**Kick-off: six-axis collaborative arm with protective cover**

Our machine-tending and assembly customers want a table-mounted arm that works beside people in places with dust, splashes and overspray. They now wrap arms in loose sheeting, which snags and twists. We will sell an arm with its own fitted cover, at a middle price, 4,000 a year.

**Work**
- Payload 5 kg, gripper included. Reach 850 mm from the base axis.
- Every joint turns 180°/s, and a full turn either way from its zero, as far as the arm doesn't meet itself or the table. The cover must not take away any of this.
- No cable or hose may hang outside the arm.
- When the supply is cut, the arm must stop and hold its load in any pose.
- It works without a fence, so it must notice contact. ISO 10218-1 applies.

**Limits**
- At most 25 kg with its cover, for handling at installation.
- IP54 for the arm itself.
- The cover must come off for washing while the arm stays on its table.

**Interfaces**
- Table: four M8 threads on a 132 mm circle, with two 8 mm locating pins on the same circle, midway between threads.
- Tool: ISO 9409-1-50-4-M6, and an eight-pin M8 connector with 24 V, 0.5 A and signals.
- Supply: our existing cabinet, 48 V DC, 570 W at most. Its two-channel stop circuit removes the 48 V.

**Making it**
We have our own machining, sheet-metal and assembly shops. Regular suppliers cover plastics, castings, forgings, profiles, composites, printed parts, springs, textiles, electronics and drive components. Nothing is settled yet about how the arm is built.

## Design

### What the shoulder has to carry

The shoulder sets the drives. I take links of 425 and 392.2 mm and a last wrist offset of 99.7 mm, so the tool axis can stand 917 mm from the shoulder axis. With estimated link masses, the level arm asks:

- payload, last wrist joint and tool, 6.7 kg at 0.917 m: 60 Nm
- first wrist link, 1.4 kg at 0.817 m: 11 Nm
- forearm, 2.8 kg at about 0.65 m: 18 Nm
- elbow joint, 3.5 kg at 0.425 m: 15 Nm
- upper tube, 1.1 kg at 0.21 m: 2 Nm

Wires and cover bring this to about 108 Nm. With the wrist turned so that the tool face stands furthest out, it is about 110 Nm. At the first wrist axis, a load centred at the tool face has a lever of up to √(99.7² + 99.6²) = 141 mm. That is 6.9 Nm, or 8.6 Nm with the wrist's own weight.

### A motor in every joint, in two sizes

Motors at the shoulder with belts would take weight off the arm. The elbow joint costs only 15 of the 108 Nm, though, and belts would have to pass joints that turn twice round. I put a complete hollow drive in each joint instead.

One size for all six would be simplest. Large joints at the wrist would add about 2.2 kg each, at 0.82, 0.82 and 0.92 m. That is another 55 Nm at the shoulder, more than the drive can hold. So three large joints (116 mm barrel) serve base, shoulder and elbow, and three small ones (75 mm) serve the wrist.

The second, third and fourth axes are parallel. Upper arm and forearm lie in planes 131 mm apart, which leaves 52 mm between the bare tubes for the covers. The first wrist joint's output flange is 26.6 mm longer than the other two, to make up the wrist's sideways offset.

### Gear and motor

At 180°/s a joint turns at 30 rpm. A 100:1 strain wave gear then matches a 3,000 rpm motor, and it leaves a hole through the middle for wires.

| | Large | Small |
|---|---|---|
| Load at the worst axis | 110 Nm | 8.6 Nm |
| Gear: life rating / mean limit | 87 / 140 Nm | 10 / 14 Nm |
| Motor, continuous, at 72% efficiency | 1.55 × 100 × 0.72 = 111.6 Nm | 0.25 × 100 × 0.72 = 18 Nm |
| Joint peak | 150 Nm | 28 Nm |

The gear's crossed roller bearing carries the link; its tilting load, about 110 Nm at the base, is to be agreed with the maker. The hollow rotor shaft runs in two 6805 bearings (6803 in the wrist). A wave spring on the rear one holds the rotor against the cam's thrust.

### A brake that needs little magnet

A usual power-off friction brake needs a coil that lifts its clamping spring, 200 N in the large joints. I leave that spring clamped for good. A three-armed steel star sits between two linings on the rotor shaft, and a 5 mm pin springs up between its arms when power fails. The solenoid only works against the pin's spring, 0.45 to 0.64 N, and 0.05 N of weight.

The star slips before the gear is overloaded: 2 faces × 0.35 × 200 N × 12.2 mm = 1.71 Nm, or 171 Nm at the joint, under the gear's momentary 369 Nm. If friction falls to 0.25 it still holds 122 Nm. At 0.5, with the gear's friction, it slips only at 244 / 0.72 = 339 Nm, so slip must be measured. The price is free travel of up to 1.2° at a joint before the pin catches.

### Wires through the middle

With all drives in the base, three phases and an encoder per motor would have to cross the joints. A drive board in each joint cuts that to power and one bus pair: six cores as far as the elbow, four beyond.

The cores run loose in an aluminium tube that turns with the output and shields them from the spinning shaft. A full turn falls on 124 mm of wire in the large joints, 360 / 0.124 = 2,900°/m, and on 95 mm in the wrist, 3,790°/m. The wires bear 2,990 and 3,950, so no thicker core can pass.

### Nine seams that open with two screws

Ringed bolts would need access all round each seam. I use V-rims with 30° flanks, drawn together by two clamp halves. On the large 98 mm rim, 150 Nm of bending needs 4 × 150 / 0.098 = 6.1 kN of axial force. Two M4 screws at 3 kN each give about 12 kN at a friction of 0.15. A brake forced at 339 Nm asks 13.8 kN, so the large clamps need screws of class 12.9, tightened to 4 kN each, which gives about 16 kN. Two coiled spring pins at each seam carry torque and take up small errors between separately reamed holes.

### Housings, tubes and flanges

Six housings an arm make 24,000 a year, so they are die-cast in A380, with one slide for the side port. Machining is kept to faces, fits, grooves and holes. Clamp halves, bearing plates and the elbow are die-cast too. Caps are moulded in PC-ABS.

The upper arm is a 6061 tube, 82 mm outside and 69.85 mm inside, turned from thick extruded tube so that its V-rims are part of it. The forearm is a drawn 76.2 × 3.5 mm tube, bonded over 28 mm spigots and held by four M3 screws at each end. At 150 Nm it sees about 12 MPa where its bore is opened to 70.2 mm; even four times that at the screw holes, 48 MPa, is half the alloy's fatigue strength.

The base, output flanges, wrist adapter and tool flange are forged in 6061 and turned. They carry the joint torque through thin rims.

### A cover that parts at each joint

A single sleeve would wind up within a turn. The cover is therefore six zipped sections of stretch cloth, one for each link but the tool flange, made from ten flat-cut panels.

At joints two to six an HDPE ring snaps round the housing. One section is corded to its collar and, at joints two to five, the neighbouring link's elastic hem slides on its skirt. The ring also shrouds the turning clamp. At the base, the skirt runs 15 mm up inside the next section. At the tool, the hem slides on an acetal ring.

### Building and servicing it

Each joint is built on the bench: motor and shaft from the cap end, gear and output flange from the other, then brake, boards and wires. Shims set the encoder gaps joint by joint. The arm then grows upward from the base. Each wire plug passes into the next piece before its seam closes. Caps go on after wiring, and the cover last. For service, one section is unzipped, and three screws free a cap.

### Check against the brief

- **Payload 5 kg:** met by the gears; the shoulder motor's heat is to be tested. A gripper puts the load's centre beyond the tool face. A centre 50 mm further out asks about 112 Nm at the shoulder and 10.5 Nm at the wrist, over the gears' life ratings of 87 and 10 Nm but under their mean limits of 140 and 14 Nm. This costs life, which falls with the cube of the load: the shoulder's gear keeps (87 / 112)³ = 47% of its rated hours at 2,000 rpm, and all of them at a mean of 940 rpm, or 56°/s. The hours wanted must be asked for, as the brief names none. The shoulder motor is at the limit of its continuous 111.6 Nm when it lifts, though holding takes only 112 / 100 = 1.12 of its 1.55 Nm. Cycles with many lifts at full stretch must be tried with the cover on.
- **Reach 850 mm:** met. The tool axis reaches √(917² + 133²) = 927 mm from the base axis.
- **Full turn either way, 180°/s:** the turn is met by drives and cover. The speed is missed at full stretch, where the controller slows the arm to protect people and in heavy lifts; whether customers can work with that is still to be asked. There are no hard stops, so position limits in the controller keep the wrist off the upper arm, the arm off the table and each joint within its full turn. The encoders tell angles only within one turn, so the controller also keeps each joint's turn in a memory that outlasts a power cut. Twist margin in the wires is only 3 to 4%, so their full turn isn't shown until their life is tested; if they break, thinner cores in more pairs must replace them.
- **No outside cables:** met between the supply inlet and the tool socket.
- **Holding without power:** holding is met by calculation at a friction of 0.35, 171 against 112 Nm (wrist 26 against 10.5), after up to 1.2° of travel at each joint from rest. From full speed the brake slips further; that stopping angle, pin impact and lining friction are to be tested. At a friction of 0.25 the clutch has only 122 − 112 = 10 Nm left to stop a falling arm. At each start, and at least once a day, the controller therefore drives each motor against its raised pin, up to the torque that the stopping tests call for, and bars the arm from work if a star slips. What this list gives to the controller is software, which the model that follows doesn't hold, and the arm can't be released without it.
- **Contact, ISO 10218-1:** to be tested. Contact is read from motor current and the two encoders, as the tool flange has no force sensor. At full reach 180°/s is 0.927 × 3.14 = 2.9 m/s, and sensing comes after the blow: the controller therefore has a safety-rated speed limit, set from measured contact forces, at a cost in cycle time. It is always on, as nothing in the arm senses that someone is near. Until those forces are measured, the arm doesn't run beside people. The performance level that the standard asks of each safety function has yet to be calculated.
- **25 kg:** met, at an estimated 20.9 kg.
- **IP54:** to be tested. Shafts, caps and base lid have seals, but the nine clamped seams rely on metal faces, and need seals if these leak.
- **Cover off on the table:** met, by zips and cords. A cloth that withstands splashes, overspray and washing has yet to be chosen and tried. Joint temperature under the cloth is to be tested.
- **Table and tool interfaces:** met, with 0.6 A at 24 V.
- **48 V, 570 W:** missed at peak torque and full speed, otherwise to be tested. Lifting the stretched arm at 180°/s takes 110 × 3.14 / 0.72 = 480 W at the shoulder motor's shaft, before motor losses and the other joints. At the 150 Nm peak it is 654 W, so the controller caps the arm's total draw at 570 W and slows all joints together in such lifts. At that peak the shoulder then turns at 180 × 570 / 654 = 157°/s at most, and motor losses and the other joints take more off.
- **4,000 a year:** die-casting suits 24,000 housings; the hours in our own shops aren't worked out yet.
- **Middle price:** not costed; suppliers' prices are needed before release.

design.py (build123d, millimetres) builds the pieces and their assembly, and ends with product, the parts list, where each made piece names the folder of its shop programs. Its other words: bodies: what moves as one, the first standing still; joins: how the copies of a body hold; joints: a tree, each at 0 in the pose drawn; stops: copies that meet at the end of a range; couples: gears, screws, belts and cables; springs: their two ends; order: each copy with the way it comes from, and how far; show: about six seconds of the product at work; stands: false if it is held, hung or bolted down; mounted: what a wall, door or bench holds; yearly: how many are made in a year; spec: the ratings, loads, sizes and flows of such a product; drives: what moves each axis; tools: tool points with their payload; harnesses: wires and cables with their ends, holds and runs, cut to length; tolerances: datums, sizes and fits that matter, by piece. Part 1 of 3:

FILE: design.py
import functools
from math import cos, hypot, pi, radians, sin, tan, tanh
from types import SimpleNamespace as Sizes

from build123d import *


# ---------------------------------------------------------------- skeleton and pose
SHOULDER_HEIGHT = 162.5
UPPER_ARM = 425
FOREARM = 392.2
UPPER_PLANE = 138  # sideways from the base axis
FORE_PLANE = 7
WRIST_PLANE = 133.3
WRIST_LINK = 99.7
TOOL_LINK = 99.6
UPPER_ANGLE = 58.5  # above level
FORE_ANGLE = -21
WRIST_ANGLE = 8
TOOL_LEAN = 8

# ---------------------------------------------------------------- the two joint sizes
# Z runs along the joint's axis from the middle of its side port, toward the cap.
LARGE = Sizes(
    name="Large", r=58, front=-61, rear=54, top=70, cap_rim=13, out=-70, port=68,
    rim_d=98, neck_d=88, rim_tip=3, port_d=76, pilot=3, dowel_d=4, dowel_r=41.5,
    clamp_w=16, clamp_d=110, clamp_m=4, clamp_screw_r=54, clamp_lug=12, clamp_grip=8, clamp_screw=16,
    seal_d=108, seal_w=4, web=(-68.5, -59), out_m=6, out_n=8, out_r=25, out_screw=16, out_pilot_d=24,
    gear_d=106, gear=(-52, -36, -30, -18), race_d=80, spline_d=84, cup_d=63, cup_length=32, cup_boss_d=40, cam_w=10, gear_m=4, gear_n=12, gear_r=48.5, gear_screw=30,
    bulkhead=(-17, -13), hub_d=45, shaft_seal=(32, 4), bearing=(25, 37, 7), race_split=29, bearing_z=(-12, 15),
    stator_d=85, stack=(-4, 14), heads=(56, 80, 4), rotor_d=52, rotor_seat_d=27, sleeve_wall=3.5, plate=(20.5, 24.5),
    shaft_bore=16.6, tube_d=15.875, tube_bore=9.4, tube_seat_d=14, guide=(8.6, 6), lead_slot=16, window=(28, -8, 34), post_r=48.5, pin_r=46.3, coil_r=46, coil_hole_d=2.4, star_r=43.5, star_arm=8.5,
    encoder_d=34.5, board_r=52.5, notch=(45, 28), cap_post=6, cap_bore=110, cap_seal=109, bundle=3.4, grip=2.8, tie_w=8, tab_r=46.5, star_seat_d=20, clutch_d=28,
    band_d=113, slide_r=62, cord_d=4, cam_d=22, cam_flat=0.8, nose_seal=(20, 28, 4), ring_seat_d=19, tube_thread=(12, 0.75), nut_af=15, poles=1.5,
)
SMALL = Sizes(
    name="Small", r=37.5, front=-45.5, rear=37, top=56, cap_rim=10, out=-52.7, port=47,
    rim_d=60, neck_d=53, rim_tip=2.2, port_d=44, pilot=2.5, dowel_d=3, dowel_r=24.6,
    clamp_w=12, clamp_d=69, clamp_m=3, clamp_screw_r=33.4, clamp_lug=9, clamp_grip=6, clamp_screw=12,
    seal_d=70, seal_w=3, web=(-51, -45), out_m=3, out_n=8, out_r=15, out_screw=10, out_pilot_d=16,
    gear_d=68, gear=(-39, -28, -24, -16), race_d=48, spline_d=50, cup_d=36, cup_length=23, cup_boss_d=23, cam_w=7, gear_m=3, gear_n=8, gear_r=30.5, gear_screw=20,
    bulkhead=(-15, -12), hub_d=31, shaft_seal=(23, 3), bearing=(17, 26, 5), race_split=20.1, bearing_z=(-11.5, 5.2),
    stator_d=50, stack=(-5.5, 4.5), heads=(33, 45, 3), rotor_d=30, rotor_seat_d=18.5, sleeve_wall=3, plate=(10, 13),
    shaft_bore=11.7, tube_d=11.112, tube_bore=5.7, tube_seat_d=9.5, guide=(5, 5), lead_slot=9, window=(18, -7, 18), post_r=29.5, pin_r=28.8, coil_r=27.3, coil_hole_d=2.2, star_r=25, star_arm=5.5,
    encoder_d=30, board_r=33.5, notch=(27.5, 20), cap_post=6, cap_bore=69.6, cap_seal=69, bundle=2.1, grip=1.8, tie_w=5, tab_r=27.5, star_seat_d=15, clutch_d=22,
    band_d=73, slide_r=40, cord_d=3, cam_d=15, cam_flat=0.4, nose_seal=(14, 20, 3), ring_seat_d=14, tube_thread=(8, 0.5), nut_af=10, poles=1.28,
)
JOINT_SIZES = {"Large": LARGE, "Small": SMALL}
DRAFT = 1  # degrees
STOCK = 0.6  # on die-cast faces that are machined
FIT = 0.03  # a pilot's clearance, off the spigot
PORT_FIT = 0.1  # likewise at the V-rims, which their dowels centre
GLUE_GAP = 0.06
PRESS, CAM_PRESS, TUBE_PRESS = 0.012, 0.025, 0.04  # ground seats of the bearings (m5) and the gear's cam; the cable tube in its flange
RUN_FIT = 0.06
MILL_RUNOUT, JIG_RUNOUT = 0.52, 0.1  # of the drill, past a reamed depth
BREAK = 0.4  # chamfer on edges and lead-ins
REAR_WALL = 2.2
POST_ANGLES = (60, 180, 300)  # standoffs, from the side port
BRAKE_ANGLE = 120
DOWEL_ANGLES, FLANGE_DOWEL_ANGLES = (45, 225), (0, 90, 180, 270)
POST_W = 7
LEAD_ANGLE = 10  # the motor's leads leave the stator sleeve here
FLANK = 30  # of the V-rims
CLAMP_GAP = 1
PRELOAD_W, PRELOAD_STRIP = 0.6, 0.5  # the rear bearing's wave spring as fitted, and its strip: the rotor can lift by the difference
PRELOAD_SHIM = 0.4  # behind that spring; chosen for each joint, so that the fitted height holds within 0.05
# At full speed the pin rises 1.5 mm between two teeth. A large star then brings 0.19 J, which its arm takes as a spring (0.7 mm, 1260 MPa):
# 0.61 kN on the pin, which is 430 MPa in its shank and 100 MPa in its bore. A small star strikes less hard.
STAR_T, STAR_TEETH, STAR_TIP, STAR_ROOT_R = 1.21, 3, 2.4, 5
THRUST_T, LINING_T, CLUTCH_SPRING_W, CLUTCH_FLAT, CLUTCH_PLAY = 0.91, 0.5, 1.8, 0.8, 0.1
PIN_D, PIN_LENGTH, PIN_HEAD, PIN_STROKE = 5, 17.5, (11, 2.5), 3
PIN_SPRING = Sizes(d=4.4, wire=0.3, coils=16, fitted=7.5, free=17.5)  # 0.45 N with the pin up, 0.64 N with it down
SOLENOID = Sizes(w=10, t=11, h=21.1, pole=4, screws=7, ohms=26)
PLUNGER = Sizes(d=3, length=11.5, rod_d=1.5, play=0.1, end_gap=0.3)  # only its push rod stands beside the running star
BOARD_T, BRACKET_T = 1.6, 1.21
BOARD_POST, BRACKET_POST, POST_AF = 13, 12, 5
MOTOR_RING_W, OUTPUT_RING_W, RING_NUT_W = 2, 3, 2
POLE_PAIRS, TRACK_GAP = 32, 3.6  # of a ring's master track; from it inward to the nonius track
READER_GAP = 1.3  # from a magnet ring to the board: 0.9 of reader and 0.4 of air
MOTOR_SHIM, OUTPUT_SHIM = 0.6, 1  # under the magnet rings; chosen for each joint, within 0.5 and 0.8 of these
GUIDE = Sizes(head=4, spigot=4, rim=1.2, press=0.1, limits=(-0.04, 0.07))  # the bell mouth of a cable tube; its spigot is tight at both limits
SLIDE = Sizes(wall=1.4, collar=8, skirt=12, lip=0.7, bead=0.5, groove_w=2, slit=3.4, slit_lean=3)  # the suit's slide ring
HEAT_RIB = Sizes(angles=(36, 84), r=48.5, length=20, w=5, pad=1.2)  # on the large bearing plate, under the power stage
FENCE = (-32, 20)  # angles between which the wires pass the brake star
GROMMET_D, TIE_TAB = 9, 7
CAP_WALL, CAP_LIP, CAP_FLOOR, CAP_GAP, CAP_SCALLOP, CAP_WASHER_T = 2.5, (1.6, 6.5), 2, 0.5, 7.6, 0.5
CAP_FIT, CAP_LEAD_IN = 0.3, (1.6, 20)  # the lip's clearance; length and angle of its nose
SEAL_CORD, SEAL_GLAND, CAP_GLAND_DEPTH, CAP_GLAND_W = 1.5, 1.2, 3.5, 2  # O-rings are squeezed by a fifth
WRIST_EXTENSION = WRIST_PLANE - FORE_PLANE - WRIST_LINK
PITCH = {2: 0.4, 3: 0.5, 4: 0.7, 6: 1.0}
CLEAR = {2: 2.4, 3: 3.4, 4: 4.5, 6: 6.6}
HEAD_D = {2: 3.8, 3: 5.5, 4: 7, 6: 10}
KEY = {2: 1.5, 3: 2.5, 4: 3, 6: 5}
BUTTON_HEAD = {3: (5.7, 1.65, 2), 8: (14, 4.4, 5)}  # ISO 7380: diameter, height and key
for j in (LARGE, SMALL):
    j.preload_d = (j.shaft_seal[0] - 1, j.bearing[1] - 0.3)
    j.preload_z = j.bearing_z[1] + j.bearing[2]
    j.star_z = j.plate[1] + PIN_STROKE + 0.5
    j.lining_z = (j.star_z - LINING_T, j.star_z + STAR_T)
    j.spring_z = j.lining_z[0] - THRUST_T - CLUTCH_SPRING_W
    j.thrust_z = (j.spring_z - THRUST_T, j.lining_z[0] - THRUST_T, j.lining_z[1] + LINING_T)
    j.clip_z = j.thrust_z[2] + THRUST_T
    j.fence_z = j.star_z + STAR_T + 2
    j.board_z = j.plate[1] + BOARD_POST
    j.bracket_z = j.board_z + BOARD_T + BRACKET_POST
    j.cap_z = j.bracket_z + BRACKET_T + j.cap_post
    j.rear_r = j.r - j.rear * tan(radians(DRAFT))
    j.ring_z = j.board_z + BOARD_T + READER_GAP
    j.shim_z = (j.board_z - READER_GAP - MOTOR_RING_W - MOTOR_SHIM, j.ring_z - OUTPUT_SHIM)
    j.tube_top = j.ring_z + OUTPUT_RING_W + RING_NUT_W + 1.3
    j.reader_r = POLE_PAIRS * j.poles / pi - TRACK_GAP / 2
    j.cam_z = (j.gear[3] - 1 - j.cam_w, j.gear[3] - 1)
    j.nose_z = j.gear[1] + 2 - j.nose_seal[2]
    j.band_z = -j.rim_d / 2 - 2
    j.gland_d = j.cap_bore - CAP_FIT + 2 * SEAL_GLAND
    j.tube_seat_z = (j.web[0] + GUIDE.spigot + 0.5, j.nose_z - 2.5)
    j.gap_r = (j.stator_d / 2 + j.sleeve_wall + j.rear_r - REAR_WALL) / 2 - 0.3  # the wires' way, between stator sleeve and barrel
LARGE.clip, SMALL.clip = (19, 1.2), (14.3, 1)  # DIN 471: groove and thickness
LARGE.clip_back, SMALL.clip_back = 2.6, 2.2
# Sockets on the drive boards: x, y and the angle of the row
LARGE.sockets = {"port": (30, -13, 180), "motor": (13.35, 29, 270), "tube": (-16, -28, 240), "brake": (-37, 18, 65), "wrist": (4, -35, 0), "heat": (35, 9.5, 90)}
SMALL.sockets = {"port": (18.5, -9, 90), "motor": (18.5, 8, 90), "tube": (-10.5, -18, 150), "brake": (-16.5, 9, 60)}

# ---------------------------------------------------------------- base, links and tool flange
BASE_D, BASE_FOOT, BASE_WAIST = 151, 23, (57, 53)
BASE_TOP = SHOULDER_HEIGHT + LARGE.out
BASE_BOLT_R, BASE_BOLT_D, BASE_POCKET_R, BASE_POCKET_OPEN = 66, 8.5, 8.5, 55
BASE_BOLT_ANGLES = (0, 90, 180, 270)
BASE_SILL = Sizes(r=74.5, angle=15.5, dip=2.5)  # a pocket's front edge is broken from this radius, so far each way, by a cone that dips under the floor
BASE_SCREW = Sizes(m=8, length=35)  # drawn as far as the table's face, without the 12 mm that go into it
BASE_TURN = 30  # of the bolt pattern, against the plane of the arm
BASE_ROOM_R, BASE_LID_R, BASE_LID_DEPTH, BASE_LID_SCREW_R, BASE_LID_SCREWS, BASE_SEAL_BORE = 50, 59, 3.5, 55.3, 6, 101
BASE_LEDGE, BASE_POST = (46, 72), Sizes(r=42, angle=225, length=45)
INLET = Sizes(angle=45, z=14, seat=72, m=16, pitch=1.5, flat_d=22)
UPPER_TUBE_D, UPPER_TUBE_BORE = 82, 69.85
UPPER_TUBE_LENGTH = UPPER_ARM - 2 * LARGE.port
FORE_TUBE_D, FORE_TUBE_WALL, FORE_SEAT_D, FORE_SPIGOT, FORE_SPIGOT_BORE = 76.2, 3.5, 70.2, 28, 59
FORE_SPIGOT_D = FORE_SEAT_D - 0.1
ELBOW_FACE, ELBOW_TOP, ELBOW_COLLAR, ELBOW_WALL = -(UPPER_PLANE - FORE_PLANE + LARGE.out), 44, 56, 4.5
ADAPTER_LENGTH = 20
FORE_TUBE_LENGTH = FOREARM - ELBOW_COLLAR - SMALL.port - ADAPTER_LENGTH
TUBE_SCREW_ANGLES = (45, 135, 225, 315)
TOOL_LENGTH = TOOL_LINK + SMALL.out
TOOL_D, TOOL_BAND, CUFF_RING_T = 75, 21, 1.5
CUFF_BEAD, CUFF_GROOVE_W = 0.4, 2
TOOL_FACE = Sizes(spigot=(63, 6.5), recess=(31.5, 6), circle_r=25, m=6, dowel_d=6)  # ISO 9409-1-50-4-M6
TOOL_ROOM = Sizes(d=31, floor=9, ledge=19.5, board_r=21, post_r=18, post=4, tie_post=15, notch=(10, 12))
TOOL_SOCKET = Sizes(z=13.7, seat=36, m=8, pitch=0.5, flat_d=12)
TOOL_SOCKETS = {"arm": (-13, 0, 90), "tool": (2.5, 0, 90)}

# ---------------------------------------------------------------- sizes of the suit
# Each piece is one flat-cut panel of two-way stretch cloth. It is hemmed, gathered on its elastics, and closed by a zip along its length; it is drawn as worn
# A hood stretches over its cap. Inside the bend a dart takes out what the rucks don't take up; the dart's seam lies in the crease and is not drawn
CLOTH, CLOTH_STRETCH, CLOTH_EASE, SEAM_ALLOWANCE, HEM_ALLOWANCE = 1.0, 0.25, 0.3, 10, 20
LAP, SUIT_GAP = 15, 0.2  # the skirt lies still on the base's clamp, and runs this far inside the base hood; at the other joints the hems meet on a slide ring
HEM_TAPE, ZIP = Sizes(w=6, t=1), Sizes(w=7, t=0.6)
UPPER_GATHERS = (128, 331)  # from the shoulder axis
FORE_GATHERS = (104, 344)  # from the elbow axis
SKIRT_HEM, SKIRT_TOP = 48, 87.5
LARGE_SEAM, SMALL_SEAM, TOOL_CUFF = 61, 45, 73  # from each housing's middle toward its output
SKIRT_LAP_R = LARGE.slide_r - CLOTH
LARGE.hem_r, SMALL.hem_r, CUFF_R = (r + SUIT_GAP + HEM_TAPE.t for r in (LARGE.slide_r, SMALL.slide_r, TOOL_D / 2))
for j in (LARGE, SMALL):
    j.collar_d = j.band_d + 2 * SLIDE.wall
    j.mouth_r = j.collar_d / 2 + j.cord_d + SUIT_GAP


def hood(j, **sizes):
    """r, top and rim: over the cap. drop: to the mouth round the output. reach: to the gather on the next link, which is hemmed if it is at a joint.
    web and gather: half width, height and depth, at the axis and at the gather. sag, rise, bunch: what web and barrel have more on one side. seam: the zip's angle from the outside of the bend.
    cuff: what the mouth is drawn in by. ruck: the height of the folds that fan out from the inside of the bend."""
    return Sizes(**{"r": 1.032 * j.r, "top": j.top + 1, "rim": j.cap_rim - 3, "blend": j.r / 5, "full": (2, 2, 2), "sag": 0, "rise": 0, "bunch": 0, "twist": 0, "sections": 96,
                    "mouth": j.mouth_r, "cuff": 0, "ruck": 0, "gather": (j.hem_r,) * 3, "hemmed": "gather" not in sizes, **sizes})


BASE_HOOD = hood(LARGE, drop=SHOULDER_HEIGHT - SKIRT_TOP - SUIT_GAP, mouth=LARGE.hem_r, reach=UPPER_PLANE - LARGE_SEAM - SUIT_GAP, web=(58, 66, 58), bunch=15, ruck=4, fold=4.5, crumple=2, pleats=22, twist=-30, seam=90)
SHOULDER_HOOD = hood(LARGE, drop=LARGE_SEAM, reach=UPPER_GATHERS[0], web=(63, 69, 57.5), gather=(53.5, 53.5, 53.5), full=(5, 2, 3), sag=1, fold=4, crumple=0.5, pleats=28, twist=20, seam=-59)
ELBOW_HOOD = hood(LARGE, drop=LARGE_SEAM, reach=UPPER_ARM - UPPER_GATHERS[1], web=(62.5, 70, 58), gather=(45, 45, 45), full=(10, 3, 8), sag=-9, fold=4, crumple=0.6, pleats=30, seam=65)
FOREARM_HOOD = hood(LARGE, r=53, top=ELBOW_TOP + 2, rim=20, drop=UPPER_PLANE - FORE_PLANE - LARGE_SEAM - SUIT_GAP, mouth=LARGE.hem_r, reach=FORE_GATHERS[0], web=(54, 45, 58), gather=(39.5, 39.5, 39.5), full=(0.9, 2, 0.8),
                    sag=-5, fold=5, crumple=0.2, pleats=20, twist=25, seam=115)
WRIST_1_HOOD = hood(SMALL, drop=SMALL_SEAM, reach=FOREARM - FORE_GATHERS[1], web=(38, 58, 39), gather=(39.5, 39.5, 39.5), full=(2, 4, 2), fold=1.8, crumple=0.8, pleats=24, seam=-77.5)
WRIST_2_HOOD = hood(SMALL, drop=SMALL_SEAM, rise=2.5, reach=WRIST_PLANE - FORE_PLANE - SMALL_SEAM - SUIT_GAP, web=(38, 56, 39), blend=11, fold=1.5, crumple=0.9, pleats=24, twist=-30, seam=85)
WRIST_3_HOOD = hood(SMALL, drop=TOOL_CUFF, cuff=SMALL.mouth_r - CUFF_R, ruck=3.5, reach=WRIST_LINK - SMALL_SEAM - SUIT_GAP, web=(38, 58, 42), full=(2, 3, 2), fold=1.6, crumple=2.5, pleats=24, twist=45, seam=-58)
# Sleeve rows: place along the link, radius, sag of the middle, depth of the folds. swag: the height of the folds that hang across it
SKIRT = Sizes(pleats=17, twist=30, billow=1.2, swag=4, flat=0, seam=150, lap=LAP, rows=[(SKIRT_HEM, 64, 0, 2), (51, 65, 0, 2), (54, 65.5, 0, 2), (57, 66, 0, 2), (60, 66, 0, 2), (63, 66.5, 0.5, 2), (66, 67, 1, 2), (69, 67.5, 1.5, 2), (72, 68, 2, 2),
                                                                                        (75, 67.5, 2, 2), (78, 67, 1.5, 2), (81, 65.5, 1, 2), (83.5, 63.5, 0.5, 1), (86, 61.5, 0, 0.3), (SKIRT_TOP, SKIRT_LAP_R, 0, 0)])
UPPER_SLEEVE = Sizes(pleats=19, twist=35, billow=2.4, swag=0, flat=7, seam=58.5, lap=0, rows=[(UPPER_GATHERS[0], 57, 0, 3), (134, 63, 0, 6), (144, 69, 0, 7), (158, 75, 1, 8), (178, 78, 2, 8), (200, 77, 1, 8), (222, 76, 1, 8), (244, 74, 2, 8), (266, 72, 3, 8), (288, 68, 5, 7), (305, 65, 5, 7), (316, 62, 4, 7), (325, 56, 2, 6), (UPPER_GATHERS[1], 48, 0, 3.5)])
FORE_SLEEVE = Sizes(pleats=18, twist=-50, billow=0.6, swag=0, flat=0, seam=12.5, lap=0, rows=[(FORE_GATHERS[0], 42, 0, 2.5), (112, 45, 1, 4.5), (128, 47, 2, 5), (156, 47.5, 3, 5), (190, 46.5, 2, 4.5), (228, 45.5, 0, 5), (265, 44.5, 0, 4.5), (300, 44.5, -1, 4), (322, 44.5, -1, 4), (336, 44, -1, 3.5), (FORE_GATHERS[1], 42, 0, 2.5)])
# Elastic draw cords in the gathers: bore, thickness and place
LARGE_CORD, SMALL_CORD = ((j.collar_d, j.cord_d, j.front + SLIDE.wall + j.cord_d / 2) for j in (LARGE, SMALL))
BASE_HOOD_CORD, SKIRT_CORD = (LARGE.band_d, 6.5, -56.5), (119, 3, SKIRT_HEM + 1.5)
SHOULDER_CORD, ELBOW_CORD, FORE_CORD = (99.5, 4), (UPPER_TUBE_D, 3.5), (FORE_TUBE_D, 1.5)


# ---------------------------------------------------------------- sketches and features
def slope(length, angle=DRAFT):
    return abs(length) * tan(radians(angle))


def polar(r, angle, z=0):
    return Vector(r * cos(radians(angle)), r * sin(radians(angle)), z)


def spread(count):
    return [(k + 0.5) * 360 / count for k in range(count)]


def corners(points):
    """A closed outline in which a third number chamfers that corner; a negative one is left for outline() to round."""
    out = []
    for before, p, after in zip(points[-1:] + points[:-1], points, points[1:] + points[:1]):
        if len(p) > 2 and p[2] > 0:
            out += [tuple(p[i] + (q[i] - p[i]) * p[2] / hypot(q[0] - p[0], q[1] - p[1]) for i in (0, 1)) for q in (before, after)]
        else:
            out.append(tuple(p[:2]))
    return out


def outline(points, plane=Plane.XZ):
    flat = corners(points)
    turn = sum(a[0] * b[1] - a[1] * b[0] for a, b in zip(flat, flat[1:] + flat[:1]))
    with BuildSketch(plane) as sketch:
        Polygon(*(flat if turn > 0 else flat[::-1]), align=None)
        for p in points:
            if len(p) > 2 and p[2] < 0:
                fillet(sketch.vertices().sort_by_distance((p[0], p[1], 0))[0], -p[2])
    return sketch.sketch


ABOUT_X = Plane((0, 0, 0), x_dir=(0, 0, 1), z_dir=(0, 1, 0))  # for outlines of (radius, x)


def turned(points):
    with BuildPart() as piece:
        revolve(outline(points), Axis.Z)
    return piece.part


def ring_outline(bore, d, z0, z1, edge=0.0):
    return [(bore / 2, z0, edge), (d / 2, z0, edge), (d / 2, z1, edge), (bore / 2, z1, edge)]


def lug(angle, centre, end, width, root, tip, draft=1.5):
    """A round-nosed pad from radius centre to a flat end, width across at its tip and wider at its root."""
    way = 1 if end > centre else -1
    with BuildPart() as piece:
        for z, w in ((root, width + 2 * slope(tip - root, draft)), (tip, width)):
            with BuildSketch(Plane((0, 0, z), x_dir=polar(1, angle), z_dir=(0, 0, 1))):
                with BuildLine():
                    Polyline((centre, w / 2), (end, w / 2), (end, -w / 2), (centre, -w / 2))
                    ThreePointArc((centre, -w / 2), (centre - way * w / 2, 0), (centre, w / 2))
                make_face()
        loft(ruled=True)
    return piece.part


def plain(at, along, d, depth, sink=0):
    return Sizes(kind="plain", at=Vector(at), along=Vector(along), d=d, depth=depth, drill=d, drill_depth=depth, sink=sink)


def tapped(at, along, m, depth, pitch=None):
    pitch = pitch or PITCH[m]
    return Sizes(kind="tapped", at=Vector(at), along=Vector(along), d=m, depth=depth, drill=m - pitch, drill_depth=depth + 2 * pitch, pitch=pitch, sink=0)


def reamed(at, along, d, depth, runout=MILL_RUNOUT):
    return Sizes(kind="reamed", at=Vector(at), along=Vector(along), d=d, depth=depth, drill=d - 0.2, drill_depth=depth + runout, sink=0)


def drill(holes):
    """Cuts holes, each with its drill's point, into the part being built."""
    for h in holes:
        mouth = [(h.sink / 2, -0.5), (h.sink / 2, 0), (h.d / 2, (h.sink - h.d) / 2)] if h.sink else [(h.d / 2, -0.5)]
        step = [(h.drill / 2, h.depth), (h.drill / 2, h.drill_depth)] if h.drill < h.d else []
        bit = turned([(0, -0.5), *mouth, (h.d / 2, h.depth), *step, (0, h.drill_depth + 0.3 * h.drill)])
        add(Plane(h.at, z_dir=h.along).location * bit, mode=Mode.SUBTRACT)


def v_rim(j, face, way, neck_d=None):
    """A V-rim from the edge of its face back to its neck; way points from the face into the piece."""
    neck_d = neck_d or j.neck_d
    return [(j.rim_d / 2, face, BREAK), (j.rim_d / 2, face + way * j.rim_tip), (neck_d / 2, face + way * (j.rim_tip + slope(j.rim_d - neck_d, FLANK) / 2))]


def dowel_holes(j, face, way, runout=MILL_RUNOUT):
    return [reamed(polar(j.dowel_r, a, face), (0, 0, way), j.dowel_d, j.dowel_d, runout) for a in DOWEL_ANGLES]


def port_cut(j, face, way):
    """What the mill takes off a cast port: its face, and the seat for the neighbour's pilot."""
    seat = face + way * (j.pilot + 1)
    return [(0, face - way * 2), (j.rim_d / 2 + 1, face - way * 2), (j.rim_d / 2 + 1, face), (j.port_d / 2, face, BREAK), (j.port_d / 2, seat), (0, seat)]


# ---------------------------------------------------------------- joint housing
def housing_window(j):
    """The wires' way from the side port into the barrel."""
    width, low, high = j.window
    with BuildPart() as piece:
        with BuildSketch(Plane.YZ.offset(j.r - REAR_WALL - 4.5)):
            with Locations((0, (low + high) / 2)):
                RectangleRounded(width, high - low, 5)
        extrude(amount=8, taper=-3)
    return piece.part


@functools.cache
def housing_casting(name):
    j = JOINT_SIZES[name]
    (under, over), front, rear, deck = j.bulkhead, j.front - STOCK, j.rear + STOCK, j.plate[0] + STOCK
    room, sleeve, seat, gear = j.rear_r - REAR_WALL - 0.2, j.stator_d / 2 + j.sleeve_wall, j.stator_d / 2 - STOCK, j.gear_d / 2 - STOCK
    ledge, hub, race, seal = j.stack[0] + STOCK, j.bearing_z[0] + j.bearing[2], j.bearing[1] / 2 - STOCK, j.shaft_seal[0] / 2 - STOCK
    with BuildPart() as piece:
        revolve(outline([(0, front), (j.r - slope(front), front), (j.r, 0), (j.r - slope(rear), rear), (0, rear)]), Axis.Z)
        # Side port with its V-rim
        with BuildPart(mode=Mode.PRIVATE) as port:
            bore = j.port_d / 2 - STOCK
            revolve(outline([(bore - slope(j.port - 10), 10), (bore, j.port + STOCK), (j.rim_d / 2, j.port + STOCK), *v_rim(j, j.port, -1)[1:], (j.neck_d / 2, 10)], ABOUT_X), Axis.X)
        add(port.part)
        # Land for the gate
        for way in (1, -1):
            with BuildSketch():
                with Locations((2 - j.r, 0)):
                    Rectangle(4, j.r / 2)
            extrude(amount=3, dir=(0, 0, way), taper=2)
        # Gear room
        revolve(outline([(0, front), (gear, front), (gear - slope(front - under), under, -1.5), (0, under)]), Axis.Z, mode=Mode.SUBTRACT)
        # Motor room, round the stator's sleeve and the bearing hub
        revolve(outline([
            (0, rear), (room, rear), (room - slope(rear - over), over, -1.5), (sleeve + slope(deck - over), over, -1.5), (sleeve, deck), (seat, deck),
            (seat - slope(deck - ledge), ledge), (seat - 1.2, ledge), (seat - 1.5, over, -1.5), (j.hub_d / 2 + 0.3, over, -1.5), (j.hub_d / 2, hub), (race, hub),
            (race - 0.2, j.bearing_z[0] + STOCK), (seal, j.bearing_z[0] + STOCK), (seal - 0.2, under), (0, under)]), Axis.Z, mode=Mode.SUBTRACT)
        # Bosses for the gear's screws, the standoffs and the brake pin
        add([lug(a, j.gear_r, j.r - 2, 2 * j.gear_m, under + 1, j.gear[2] - STOCK) for a in spread(j.gear_n)])
        with BuildPart(mode=Mode.PRIVATE) as posts:
            add([lug(a, seat, j.r - 1.5, PIN_D + 3 if a == BRAKE_ANGLE else POST_W, over - 1, deck, DRAFT) for a in (*POST_ANGLES, BRAKE_ANGLE)])
            Cylinder(sleeve - 1, 4 * j.r, mode=Mode.SUBTRACT)
        add(posts.part)
        # Ways for the motor's leads and the through wires
        add(lug(LEAD_ANGLE, seat - 2, sleeve + 1, j.lead_slot, deck + 1, j.stack[1] - 1, 3), mode=Mode.SUBTRACT)
        add(housing_window(j), mode=Mode.SUBTRACT)
    return piece.part


def housing_front_cut(j):
    """A true band on the outside, by which the motor end is then turned; seal seat, and the H7 pilot and face for the gear."""
    return [(0, j.front - 2), (j.r + 1, j.front - 2), (j.r + 1, j.band_z), (j.band_d / 2, j.band_z), (j.band_d / 2, j.front, 0.3),
            (j.seal_d / 2, j.front, BREAK), (j.seal_d / 2, j.front + j.seal_w), (j.gear_d / 2, j.front + j.seal_w, 0.3), (j.gear_d / 2, j.gear[2]), (0, j.gear[2])]


def housing_rear_cut(j):
    """Rim, bore for the cap's lip, deck for the bearing plate, and the seats of stator, front bearing and shaft seal."""
    hub, race = j.bearing_z[0] + j.bearing[2], j.bearing[1] / 2
    return [(0, j.rear + 2), (j.r, j.rear + 2), (j.r, j.rear), (j.cap_bore / 2, j.rear, BREAK),
            (j.cap_bore / 2, j.plate[0]), (j.stator_d / 2, j.plate[0], BREAK), (j.stator_d / 2, j.stack[0]),
            (race + BREAK, j.stack[0]), (race + BREAK, hub), (race, hub - BREAK), (race, j.bearing_z[0]),
            (j.shaft_seal[0] / 2, j.bearing_z[0], 0.3), (j.shaft_seal[0] / 2, j.bulkhead[0] - 1), (0, j.bulkhead[0] - 1)]


def housing_holes(j):
    return {
        "front": [tapped(polar(j.gear_r, a, j.gear[2]), (0, 0, 1), j.gear_m, j.gear[0] + j.gear_screw - j.gear[2] + 1.2) for a in spread(j.gear_n)],
        "rear": [*(tapped(polar(j.post_r, a, j.plate[0]), (0, 0, -1), 3, 7) for a in POST_ANGLES),
                 reamed(polar(j.pin_r, BRAKE_ANGLE, j.plate[0]), (0, 0, -1), PIN_D, PIN_LENGTH + PIN_SPRING.fitted - (j.plate[1] - j.plate[0]) - 0.55)],
        "port": [reamed((port_frame(j) * Pos(h.at)).position, (-1, 0, 0), h.d, h.depth) for h in dowel_holes(j, 0, -1)],
    }


def slide_groove(j):
    return j.front + SLIDE.collar - SLIDE.groove_w, j.front + SLIDE.collar


def port_frame(j):
    return Plane((j.port, 0, 0), x_dir=(0, 0, 1), z_dir=(1, 0, 0)).location


def housing(j):
    with BuildPart() as piece:
        add(housing_casting(j.name))
        revolve(outline(housing_front_cut(j)), Axis.Z, mode=Mode.SUBTRACT)
        revolve(outline(housing_rear_cut(j)), Axis.Z, mode=Mode.SUBTRACT)
        # Groove for the cap's O-ring
        revolve(outline(ring_outline(j.cap_bore - 1, j.gland_d, j.rear - CAP_GLAND_DEPTH, j.rear - CAP_GLAND_DEPTH + CAP_GLAND_W)), Axis.Z, mode=Mode.SUBTRACT)
        # Groove for the slide ring's bead
        revolve(outline(ring_outline(j.band_d - 2 * SLIDE.bead, j.band_d + 1, *slide_groove(j))), Axis.Z, mode=Mode.SUBTRACT)
        revolve(outline(port_cut(j, j.port, -1), ABOUT_X), Axis.X, mode=Mode.SUBTRACT)
        for holes in housing_holes(j).values():
            drill(holes)
    return piece.part


def cap(j):
    """Moulded cap with a lip that enters the O-ring in the barrel's groove, and a scallop for each screw"""
    rim, lip = j.rear + CAP_GAP, (j.cap_bore - CAP_FIT) / 2
    tip, nose = rim - CAP_LIP[1], lip - slope(CAP_LIP[1], 0.5)
    with BuildPart() as piece:
        revolve(outline([(0, tip), (nose - slope(*CAP_LEAD_IN), tip), (nose, tip + CAP_LEAD_IN[0]), (lip, rim),
                         (j.rear_r, rim), (j.rear_r - slope(j.top - rim, 2), j.top, -j.cap_rim), (0, j.top)]), Axis.Z)
        with BuildPart(mode=Mode.SUBTRACT):
            inside = lip - CAP_LIP[0]
            revolve(outline([(0, tip - 0.5), (inside, tip - 0.5), (inside - slope(j.top - rim), j.top - CAP_WALL, CAP_WALL - j.cap_rim), (0, j.top - CAP_WALL)]), Axis.Z)
            add([lug(a, j.post_r, j.r, CAP_SCALLOP + 2 * CAP_FLOOR, j.top, j.cap_z) for a in POST_ANGLES], mode=Mode.SUBTRACT)
        add([lug(a, j.post_r, j.r + 1, CAP_SCALLOP, j.top + 1, j.cap_z + CAP_FLOOR) for a in POST_ANGLES], mode=Mode.SUBTRACT)
        drill([plain(polar(j.post_r, a, j.cap_z), (0, 0, 1), CLEAR[3], CAP_FLOOR + 1) for a in POST_ANGLES])
    return piece.part


def slide_slit(j):
    with BuildPart() as piece:
        with BuildSketch(Plane.XY.offset(j.front - SLIDE.skirt)):
            with Locations((j.r, 0)):
                Rectangle(20, SLIDE.slit)
        extrude(amount=SLIDE.skirt + SLIDE.collar, taper=SLIDE.slit_lean)
    return piece.part


def slide_ring(j):
    """A slit ring, sprung round the housing's band. The housing's hood is corded on its collar. Its skirt shrouds the turning V-clamp,
    and the next link's hem runs on it, behind a lip"""
    band, (under, top), end, lean = j.band_d / 2, slide_groove(j), j.front - SLIDE.skirt, slope(SLIDE.skirt, 0.7)
    bead, collar, bore, step = band - SLIDE.bead + 0.05, band + SLIDE.wall, j.slide_r - SLIDE.wall, j.front + SLIDE.wall
    with BuildPart() as piece:
        revolve(outline([(bead, top - 0.1), (collar - 0.1, top - 0.1), (collar, step, -0.4), (j.slide_r - lean, step, -1), (j.slide_r, end + SLIDE.wall + SLIDE.lip), (j.slide_r + SLIDE.lip, end + SLIDE.wall),
                         (j.slide_r + SLIDE.lip, end), (bore, end), (bore - lean, j.front, -0.4), (band + 0.07, j.front), (band, under + 0.1), (bead, under + 0.1)]), Axis.Z)
        add(slide_slit(j), mode=Mode.SUBTRACT)
    return piece.part


# ---------------------------------------------------------------- output side
def flange_outline(j, longer=0):
    """Its hub is the gear's pilot at its root, and reaches on into the cup as a long seat for the cable tube."""
    face, (web, back), seat, top = j.out - longer, j.web, j.tube_seat_d / 2, j.tube_seat_z[1]
    pilot, hub = (j.port_d - PORT_FIT) / 2, (j.out_pilot_d - FIT) / 2
    return [(pilot - 2.5, face - j.pilot, BREAK), (pilot, face - j.pilot, BREAK), (pilot, face), *v_rim(j, face, 1), (j.neck_d / 2, back, BREAK), (hub, back), (hub, back + j.pilot), (hub - 0.5, back + j.pilot + 1),
            (hub - 0.5, top, BREAK), (seat, top, 0.3), (seat, web, BREAK), (pilot - 2.5, web)]


def drive_dowel_holes(j, way):
    """The pilot centres the output flange and its screws clamp it. Four spring dowels clock it; they shear at 675 Nm (wrists 228), above the gear's momentary torque."""
    return [reamed(polar(j.out_r, a, j.web[1]), (0, 0, way), j.dowel_d, j.dowel_d) for a in FLANGE_DOWEL_ANGLES]


def flange_holes(j, longer=0):
    screws = [plain(polar(j.out_r, a, j.web[1]), (0, 0, -1), CLEAR[j.out_m], j.web[1] - j.web[0] + 0.5) for a in spread(j.out_n)]
    return {"face": dowel_holes(j, j.out - longer, 1), "back": screws + drive_dowel_holes(j, -1)}


def output_flange(j, longer=0):
    with BuildPart() as piece:
        revolve(outline(flange_outline(j, longer)), Axis.Z)
        for holes in flange_holes(j, longer).values():
            drill(holes)
    return piece.part


def cable_tube_outline(j):
    """Pressed into the output flange up to a shoulder, and held by that alone: it runs out by 0.1 at most, and stands 0.3 clear in the rotor shaft.
    A nut clamps the output's magnet ring and its shim on the other shoulder."""
    bore, r, spigot, seat, (foot, hub) = j.tube_bore / 2, j.tube_d / 2, (j.tube_seat_d + TUBE_PRESS) / 2, j.tube_thread[0] / 2, j.tube_seat_z
    return [(bore, foot, 0.3), (spigot, foot, BREAK), (spigot, hub), (r, hub), (r, j.shim_z[1], 0.2), (seat, j.shim_z[1]), (seat, j.tube_top, BREAK), (bore, j.tube_top, 0.3)]


def wire_guide(j):
    """A bell mouth in the flange, narrower than the cable tube: the wires leave over a radius that they bear in motion, and touch no metal."""
    (bore, flare), web, spigot = j.guide, j.web[0], (j.tube_seat_d + GUIDE.press) / 2
    rim = bore / 2 + flare + GUIDE.rim
    return turned([(bore / 2, web - GUIDE.head, -flare), (rim, web - GUIDE.head, -1), (rim + slope(GUIDE.head), web), (spigot, web, 0.3), (spigot, web + GUIDE.spigot, BREAK), (bore / 2, web + GUIDE.spigot, -1)])


def clamp_casting(j):
    """Half a V-clamp about Z, on the +Y side, with a lug at each end."""
    bore, root, half, foot = j.neck_d / 2 + 0.5, j.rim_d / 2 + 0.6, j.clamp_w / 2, CLAMP_GAP / 2
    flank = lambda r: j.rim_tip + (j.rim_d / 2 - r) * tan(radians(FLANK))
    end = j.clamp_screw_r + j.clamp_m + 0.6
    with BuildPart() as piece:
        Cylinder(j.clamp_d / 2, j.clamp_w + 2)
        extrude(outline([(-end, foot), (end, foot), (end - 0.4, foot + j.clamp_grip), (0, foot + j.clamp_grip), (0, foot + j.clamp_lug), (0.3 - end, foot + j.clamp_lug, -1.5)], Plane.XY), amount=half + 1, both=True)
        extrude(outline([(foot, -half), (foot, half), (j.r, half - slope(j.r, 0.7)), (j.r, slope(j.r, 0.7) - half)], Plane.YZ), amount=j.r + 5, both=True, mode=Mode.INTERSECT)
        revolve(outline([(0, -half - 2), (bore, -half - 2), (bore, -flank(bore)), (root, -flank(root)), (root, flank(root)), (bore, flank(bore)), (bore, half + 2), (0, half + 2)]), Axis.Z, mode=Mode.SUBTRACT)
        # Room for the screw's head
        with Locations(Plane((j.clamp_screw_r, foot + j.clamp_grip, 0), z_dir=(0, 1, 0))):
            Cone(HEAD_D[j.clamp_m] / 2 + 0.2, HEAD_D[j.clamp_m] / 2 + 1, 30, align=(Align.CENTER, Align.CENTER, Align.MIN), mode=Mode.SUBTRACT)
    return piece.part


def clamp_holes(j):
    return [plain((j.clamp_screw_r, CLAMP_GAP / 2, 0), (0, 1, 0), CLEAR[j.clamp_m], j.clamp_grip + 0.5), tapped((-j.clamp_screw_r, CLAMP_GAP / 2, 0), (0, 1, 0), j.clamp_m, j.clamp_screw - j.clamp_grip + 0.1)]


def clamp_half(j):
    with BuildPart() as piece:
        add(clamp_casting(j))
        drill(clamp_holes(j))
    return piece.part


# ---------------------------------------------------------------- motor side
def rotor_shaft_outline(j, stock=0.0):
    """From the nose: seal land, cam, front bearing, rotor, rear bearing, brake clutch and magnet ring, each against a shoulder. Stock is left for the grinding wheel."""
    land, cam, race, star = (d / 2 + stock for d in (j.nose_seal[0], j.cam_d + CAM_PRESS, j.bearing[0] + PRESS, j.star_seat_d - RUN_FIT))
    bore, ring = j.shaft_bore / 2, (j.ring_seat_d - GLUE_GAP) / 2
    collar, end, (groove, clip) = j.bearing_z[0] + j.bearing[2], j.board_z - READER_GAP, j.clip
    return [(bore, j.nose_z, 0.2), (land, j.nose_z, 0.6), (land, j.cam_z[0]), (cam, j.cam_z[0], 0.3), (cam, j.cam_z[1]), (race, j.cam_z[1], 0.3), (race, collar), (j.race_split / 2 - 0.2, collar), (j.race_split / 2 - 0.2, j.stack[0]),
            (j.rotor_seat_d / 2, j.stack[0]), (j.rotor_seat_d / 2, j.bearing_z[1], 0.2), (race, j.bearing_z[1]), (race, j.thrust_z[0], 0.2), (star, j.thrust_z[0]),
            (star, j.clip_z - 0.1), (groove / 2, j.clip_z - 0.1), (groove / 2, j.clip_z + clip), (star, j.clip_z + clip), (star, j.shim_z[0]), (ring, j.shim_z[0]),
            (ring, end, 0.3), (bore, end, 0.3)]


def rotor_shaft(j):
    with BuildPart() as piece:
        revolve(outline(rotor_shaft_outline(j)), Axis.Z)
        # The flat that drives the cam
        with Locations((j.cam_d / 2 - j.cam_flat, 0, j.cam_z[1] - 0.5)):
            Box(2, j.cam_d, j.cam_w, align=(Align.MIN, Align.CENTER, Align.MAX), mode=Mode.SUBTRACT)
        # The flat that keys the clutch's thrust washers
        with Locations((j.star_seat_d / 2 - CLUTCH_FLAT, 0, j.thrust_z[0])):
            Box(2, j.star_seat_d, j.board_z, align=(Align.MIN, Align.CENTER, Align.MIN), mode=Mode.SUBTRACT)
    return piece.part


def plate_outline(j, stock=0.0):
    """The bearing plate's underside: spigot for the stator's bore, and the rear bearing's seat."""
    (low, high), spigot, seat, lean = j.plate, (j.stator_d - FIT) / 2 + stock, j.bearing[1] / 2 - stock, stock / 3
    shoulder, eye = j.preload_z + PRELOAD_W + PRELOAD_SHIM - stock, j.shaft_seal[0] / 2 - stock
    return [(spigot + lean, low - stock), (spigot, low - 1.2 - stock, 0.3), (j.hub_d / 2 + stock + lean, low - 1.2 - stock), (j.hub_d / 2 + stock, j.bearing_z[1]), (seat, j.bearing_z[1], BREAK), (seat - lean, shoulder), (eye, shoulder), (eye - lean, high)]


def plate_casting(j):
    (low, high), edge = j.plate, j.stator_d / 2 + j.sleeve_wall
    with BuildPart() as piece:
        # The top is dished, to keep the wall even
        dish = [(j.hub_d / 2 + 1, high), (j.hub_d / 2 + 2, high - 1.5), (j.stator_d / 2 - 4, high - 1.5), (j.stator_d / 2 - 3, high)]
        revolve(outline([(edge, low - STOCK), *plate_outline(j, STOCK), *dish, (edge - 0.2, high)]), Axis.Z)
        add([lug(a, j.post_r, edge - 2.5, POST_W, low - STOCK, high, 2) for a in POST_ANGLES])
        add(lug(BRAKE_ANGLE, j.pin_r, edge - 3, PIN_D + 4, low - STOCK, high, 2))
        # A fence keeps the wires off the brake star
        inner, outer, lean = j.star_r + 1.2, j.star_r + 4, slope(j.fence_z - low, 2)
        revolve(outline([(inner, low - STOCK), (outer, low - STOCK), (outer - lean, j.fence_z), (inner + lean, j.fence_z)], Plane.XZ.rotated((0, 0, FENCE[0]))), Axis.Z, FENCE[1] - FENCE[0])
        # Ribs on ears rise past the brake star, and lead the power stage's heat to the housing
        for angle in HEAT_RIB.angles if j is LARGE else ():
            for r, width, more, foot, top in ((HEAT_RIB.r - 1.5, HEAT_RIB.w + 5, 2, low - STOCK, high), (HEAT_RIB.r, HEAT_RIB.w + 0.8, 0.8, high, j.board_z - HEAT_RIB.pad)):
                with BuildSketch(Plane(polar(r, angle, foot), x_dir=polar(1, angle), z_dir=(0, 0, 1))):
                    RectangleRounded(width, HEAT_RIB.length + more, 1.5)
                extrude(amount=top - foot, taper=2)
        # Land for the gate
        with BuildSketch(Plane.XY.offset(low - STOCK)):
            with Locations((-j.post_r - 2, 0)):
                Rectangle(4, 5)
        extrude(amount=high - low + STOCK, taper=1.2)
    return piece.part


def plate_holes(j):
    places = [*((j.post_r, a, CLEAR[3]) for a in POST_ANGLES), (j.pin_r, BRAKE_ANGLE, PIN_D + 0.5)]
    return [plain(polar(r, a, j.plate[1]), (0, 0, -1), d, j.plate[1] - j.plate[0] + 0.5) for r, a, d in places]


def bearing_plate(j):
    with BuildPart() as piece:
        add(plate_casting(j))
        revolve(outline([(j.r, 0), (j.r, j.plate[0]), *plate_outline(j), (0, j.plate[1]), (0, 0)]), Axis.Z, mode=Mode.SUBTRACT)
        drill(plate_holes(j))
    return piece.part


def spokes(arms, root_r, round_root):
    """The outline of a stamped star: arms of (angle, length, width at the root, width at the tip, corner radius)."""
    points = []
    for angle, length, root, tip, radius in arms:
        for x, y, r in ((root_r, -root / 2, round_root), (length, -tip / 2, radius), (length, tip / 2, radius), (root_r, root / 2, round_root)):
            p = Vector(x, y).rotate(Axis.Z, angle)
            points.append((p.X, p.Y, -r))
    return points


def star_outline(j):
    """A hub no larger than the linings, and light, tapered arms that spring when they strike the pin."""
    hub, points = j.clutch_d / 2, []
    corner = hub / cos(radians(90 / STAR_TEETH))
    for angle in spread(STAR_TEETH):
        between = polar(corner, angle + 180 / STAR_TEETH)
        points += [*spokes([(angle, j.star_r, j.star_arm, STAR_TIP, 1)], corner - slope(j.star_arm / 2, 90 / STAR_TEETH), STAR_ROOT_R), (between.X, between.Y, -hub)]
    return points


def thrust_hole(j):
    """Radius and flat of a thrust washer's D-hole."""
    r = (j.star_seat_d + CLUTCH_PLAY) / 2
    return r, r - CLUTCH_FLAT


def thrust_washer(j):
    """Keyed on the shaft's flat, so that spring and circlip turn with the shaft and only the linings slip."""
    r, flat = thrust_hole(j)
    with BuildPart() as piece:
        with BuildSketch():
            Circle(j.clutch_d / 2)
            Circle(r, mode=Mode.SUBTRACT)
            with Locations((flat, 0)):
                Rectangle(CLUTCH_FLAT + 0.5, r, align=(Align.MIN, Align.CENTER))
        extrude(amount=THRUST_T)
    return piece.part


def bracket_outline(j, tab=0.0):
    """An arm to each standoff, one for the solenoid, and one for the tie's tab; tab is what the flat adds to it."""
    arms = [(a, j.post_r + 3.1, 7.2, 7.2, 2) for a in POST_ANGLES] + [(BRAKE_ANGLE, j.coil_r + 3.3, 7, SOLENOID.screws + 8, 1.5), (0, j.tab_r - 2 * BRACKET_T + tab, j.tie_w, j.tie_w, 1 if tab else 0)]
    return spokes(sorted(arms), 10, 1)


def bracket_holes(j):
    screws = [Vector(j.coil_r, side * SOLENOID.screws / 2).rotate(Axis.Z, BRAKE_ANGLE) for side in (1, -1)]
    return [(Vector(), GROMMET_D), *((polar(j.post_r, a), 3.2) for a in POST_ANGLES), *((p, j.coil_hole_d) for p in screws)]


def stamping(points, holes, thickness):
    with BuildPart() as piece:
        extrude(outline(points, Plane.XY), amount=thickness)
        for at, d in holes:
            with Locations(at):
                Hole(d / 2)
    return piece.part


def cable_bracket(j):
    """The incoming wires are tied to a tab that is bent up on a radius of one thickness."""
    t, root = BRACKET_T, j.tab_r - 3 * BRACKET_T
    with BuildPart() as piece:
        add(stamping(bracket_outline(j), bracket_holes(j), t))
        extrude(outline([(root, 0), (j.tab_r, 0, -2 * t), (j.tab_r, TIE_TAB), (j.tab_r - t, TIE_TAB), (j.tab_r - t, t, -t), (root, t)]), amount=j.tie_w / 2, both=True)
        fillet(piece.edges().group_by(Axis.Z)[-1].filter_by(Axis.X), 1)
    return piece.part

def brake_pin_outline():
    return [(0, -PIN_LENGTH), ((PIN_D - 0.1) / 2, -PIN_LENGTH, 0.2), ((PIN_D - 0.1) / 2, 0), (PIN_HEAD[0] / 2, 0), (PIN_HEAD[0] / 2, PIN_HEAD[1], 0.2), (0, PIN_HEAD[1])]


def round_board(r, notches, holes):
    with BuildPart() as piece:
        with BuildSketch():
            Circle(r)
            for angle, floor, width in notches:
                with Locations(polar(floor + 15, angle)):
                    RectangleRounded(30, width, 1.5, rotation=angle, mode=Mode.SUBTRACT)
            for at, d in holes:
                with Locations(at):
                    Circle(d / 2, mode=Mode.SUBTRACT)
        extrude(amount=BOARD_T)
    return piece.part


def drive_board(j):
    notches = [(0, *j.notch), (BRAKE_ANGLE, j.coil_r - SOLENOID.w / 2 - 1, SOLENOID.t + 2)]
    return round_board(j.board_r, notches, [(Vector(), round(j.tube_d + 2)), *((polar(j.post_r, a), 3.2) for a in POST_ANGLES)])


# ---------------------------------------------------------------- base, links, tool flange
def base_outline():
    j, shelf, gland = LARGE, BASE_TOP - LARGE.clamp_w / 2 - 1.5, BASE_SEAL_BORE / 2 + SEAL_CORD
    return [(BASE_LID_R + 0.2, 0, BREAK), (BASE_D / 2, 0, 0.6), (BASE_D / 2, BASE_FOOT, -14), (*BASE_WAIST, -25), (BASE_WAIST[0] - 6, shelf, 1), (j.neck_d / 2, shelf), *v_rim(j, BASE_TOP, -1)[::-1],
            (j.port_d / 2, BASE_TOP, BREAK), (j.port_d / 2, BASE_LEDGE[1], BREAK), BASE_LEDGE, (BASE_ROOM_R, BASE_WAIST[1] - 8),
            (BASE_ROOM_R, BASE_LID_DEPTH + SEAL_GLAND), (gland, BASE_LID_DEPTH + SEAL_GLAND), (gland, BASE_LID_DEPTH), (BASE_LID_R + 0.2, BASE_LID_DEPTH)]


def base_pocket_outline():
    """A bolt's pocket: round behind the bolt, and opening outward."""
    apex, reach = BASE_BOLT_R - BASE_POCKET_R / sin(radians(BASE_POCKET_OPEN)), 30
    return [(apex, 0, -BASE_POCKET_R), (apex + reach, -slope(reach, BASE_POCKET_OPEN)), (apex + reach, slope(reach, BASE_POCKET_OPEN))]


def base_holes():
    return {
        "under": [*(plain(polar(BASE_BOLT_R, a), (0, 0, 1), BASE_BOLT_D, BASE_FOOT + 0.5) for a in BASE_BOLT_ANGLES),
                  *(reamed(polar(BASE_BOLT_R, a), (0, 0, 1), 8, 8) for a in (135, 315)),
                  *(tapped(polar(BASE_LID_SCREW_R, a, BASE_LID_DEPTH), (0, 0, 1), 3, 6) for a in spread(BASE_LID_SCREWS))],
        "top": [reamed(h.at.rotate(Axis.Z, -90 - BASE_TURN), h.along, h.d, h.depth) for h in dowel_holes(LARGE, BASE_TOP, -1)],
        "post": [tapped(polar(BASE_POST.r, BASE_POST.angle, BASE_LEDGE[1]), (0, 0, 1), 3, 7)],
        "inlet": [tapped(polar(INLET.seat, INLET.angle, INLET.z), -polar(1, INLET.angle), INLET.m, INLET.seat - BASE_ROOM_R + 4, INLET.pitch)],
    }


def sill_chamfer():
    """What the chamfer mill takes off the front edge of a bolt pocket's floor; it runs out before the walls."""
    tip, dip = BASE_SILL.r + BASE_SILL.dip, BASE_SILL.dip
    with BuildPart() as piece:
        revolve(outline([(tip - dip, BASE_FOOT), (tip, BASE_FOOT - dip), (tip + dip, BASE_FOOT)], Plane.XZ.rotated((0, 0, -BASE_SILL.angle))), Axis.Z, 2 * BASE_SILL.angle)
        with Locations(*(polar(tip, side * BASE_SILL.angle, BASE_FOOT - dip / 2) for side in (1, -1))):
            Cone(0, dip, dip)
    return piece.part


def make_base():
    with BuildPart() as piece:
        revolve(outline(base_outline()), Axis.Z)
        for angle in BASE_BOLT_ANGLES:
            extrude(outline(base_pocket_outline(), Plane((0, 0, BASE_FOOT), x_dir=polar(1, angle), z_dir=(0, 0, 1))), amount=BASE_TOP, mode=Mode.SUBTRACT)
            add(sill_chamfer(), rotation=(0, 0, angle), mode=Mode.SUBTRACT)
        with BuildSketch(Plane(polar(INLET.seat, INLET.angle, INLET.z), z_dir=polar(1, INLET.angle))):
            Circle(INLET.flat_d / 2)
        extrude(amount=10, mode=Mode.SUBTRACT)
        for holes in base_holes().values():
            drill(holes)
    return piece.part


def make_base_lid():
    """Closes the base from below"""
    with BuildPart() as piece:
        with BuildSketch():
            Circle(BASE_LID_R)
            with Locations(*(polar(BASE_LID_SCREW_R, a) for a in spread(BASE_LID_SCREWS))):
                Circle(CLEAR[3] / 2, mode=Mode.SUBTRACT)
        extrude(amount=BRACKET_T)
    return piece.part


def upper_tube_outline():
    """Each end has a V-rim, and a pilot that enters the housing's port."""
    pilot = (LARGE.port_d - PORT_FIT) / 2
    end = lambda face, way: [(UPPER_TUBE_BORE / 2, face - way * LARGE.pilot, BREAK), (pilot, face - way * LARGE.pilot, 0.8), (pilot, face), *v_rim(LARGE, face, way, UPPER_TUBE_D)]
    return [*end(0, 1), *end(UPPER_TUBE_LENGTH, -1)[::-1]]


def upper_tube_holes():
    return dowel_holes(LARGE, 0, 1, JIG_RUNOUT) + [reamed(h.at.rotate(Axis.Z, 90), h.along, h.d, h.depth, JIG_RUNOUT) for h in dowel_holes(LARGE, UPPER_TUBE_LENGTH, -1)]


def make_upper_arm_tube():
    with BuildPart() as piece:
        revolve(outline(upper_tube_outline()), Axis.Z)
        drill(upper_tube_holes())
    return piece.part


def elbow_rooms():
    """The two cores of the elbow: one through its port, one through its spigot."""
    j, face, end = LARGE, ELBOW_FACE - STOCK, ELBOW_COLLAR + FORE_SPIGOT
    bore = j.port_d / 2 - STOCK
    with BuildPart() as side:
        revolve(outline([(0, 10), (FORE_SPIGOT_BORE / 2 - slope(end - 10, 0.7), 10), (FORE_SPIGOT_BORE / 2, end), (0, end)], ABOUT_X), Axis.X)
    return turned([(0, face), (bore, face), (bore - slope(ELBOW_TOP - face, 0.7), ELBOW_TOP - ELBOW_WALL, ELBOW_WALL - 12), (0, ELBOW_TOP - ELBOW_WALL + 1)]), side.part


def elbow_casting():
    j, face, end, spigot = LARGE, ELBOW_FACE - STOCK, ELBOW_COLLAR + FORE_SPIGOT, FORE_SPIGOT_D / 2 + STOCK
    with BuildPart() as piece:
        revolve(outline([(0, face), (j.rim_d / 2, face), *v_rim(j, ELBOW_FACE, 1)[1:], (j.neck_d / 2 - 3, ELBOW_TOP, -12), (0, ELBOW_TOP + 1)]), Axis.Z)
        revolve(outline([(0, 0), (spigot - 1, 0), (spigot - 1, ELBOW_COLLAR - 7), (FORE_TUBE_D / 2, ELBOW_COLLAR - 3), (FORE_TUBE_D / 2, ELBOW_COLLAR + STOCK), (spigot, ELBOW_COLLAR + 2 * STOCK), (spigot, end), (0, end)], ABOUT_X), Axis.X)
        add(list(elbow_rooms()), mode=Mode.SUBTRACT)
    return piece.part


def spigot_holes(place):
    """The threads for the forearm tube's screws, round the Z of place."""
    return [tapped((place * Pos(polar(FORE_SPIGOT_D / 2, a))).position, place.position - (place * Pos(polar(1, a))).position, 3, 7) for a in TUBE_SCREW_ANGLES]


def elbow_holes():
    return {"port": dowel_holes(LARGE, ELBOW_FACE, 1), "spigot": spigot_holes(Plane.YZ.offset(ELBOW_COLLAR + FORE_SPIGOT / 2).location)}


def make_elbow():
    """Carries the forearm tube on the elbow joint's output"""
    end = ELBOW_COLLAR + FORE_SPIGOT
    with BuildPart() as piece:
        add(elbow_casting())
        revolve(outline(port_cut(LARGE, ELBOW_FACE, 1)), Axis.Z, mode=Mode.SUBTRACT)
        revolve(outline([(FORE_SPIGOT_D / 2, ELBOW_COLLAR), (FORE_TUBE_D, ELBOW_COLLAR), (FORE_TUBE_D, end + 1), (FORE_SPIGOT_D / 2 - BREAK - 1, end + 1), (FORE_SPIGOT_D / 2, end - BREAK)], ABOUT_X), Axis.X, mode=Mode.SUBTRACT)
        for holes in elbow_holes().values():
            drill(holes)
    return piece.part


def fore_tube_holes():
    return [plain(polar(FORE_TUBE_D / 2, a, z), -polar(1, a), CLEAR[3], FORE_TUBE_WALL + 1, sink=6.7) for z in (FORE_SPIGOT / 2, FORE_TUBE_LENGTH - FORE_SPIGOT / 2) for a in TUBE_SCREW_ANGLES]


def fore_tube_outline():
    """Drawn tube, bored at each end to take a spigot."""
    bore = FORE_TUBE_D / 2 - FORE_TUBE_WALL
    end = lambda face, way: [(bore, face + way * (FORE_SPIGOT + 2)), (FORE_SEAT_D / 2, face + way * (FORE_SPIGOT + 1)), (FORE_SEAT_D / 2, face, 0.8), (FORE_TUBE_D / 2, face)]
    return [*end(0, 1), *end(FORE_TUBE_LENGTH, -1)[::-1]]


def make_forearm_tube():
    with BuildPart() as piece:
        revolve(outline(fore_tube_outline()), Axis.Z)
        drill(fore_tube_holes())
    return piece.part


def adapter_outline():
    j, pilot, end = SMALL, (SMALL.port_d - PORT_FIT) / 2, ADAPTER_LENGTH + FORE_SPIGOT
    return [(pilot - 2.5, -j.pilot, BREAK), (pilot, -j.pilot, BREAK), (pilot, 0), *v_rim(j, 0, 1), (j.neck_d / 2, j.clamp_w / 2 + 1.5), (j.rim_d / 2, j.clamp_w / 2 + 1.5), (FORE_TUBE_D / 2, ADAPTER_LENGTH - 3), (FORE_TUBE_D / 2, ADAPTER_LENGTH, 0.2),
            (FORE_SPIGOT_D / 2, ADAPTER_LENGTH), (FORE_SPIGOT_D / 2, end, BREAK), (FORE_SPIGOT_BORE / 2, end, BREAK), (FORE_SPIGOT_BORE / 2, ADAPTER_LENGTH + 1), (pilot - 2.5, j.clamp_w / 2 + 3)]


def adapter_holes():
    return dowel_holes(SMALL, 0, 1, JIG_RUNOUT) + spigot_holes(Pos(0, 0, ADAPTER_LENGTH + FORE_SPIGOT / 2))


def make_wrist_adapter():
    """Ends the forearm tube in a small V-rim"""
    with BuildPart() as piece:
        revolve(outline(adapter_outline()), Axis.Z)
        drill(adapter_holes())
    return piece.part
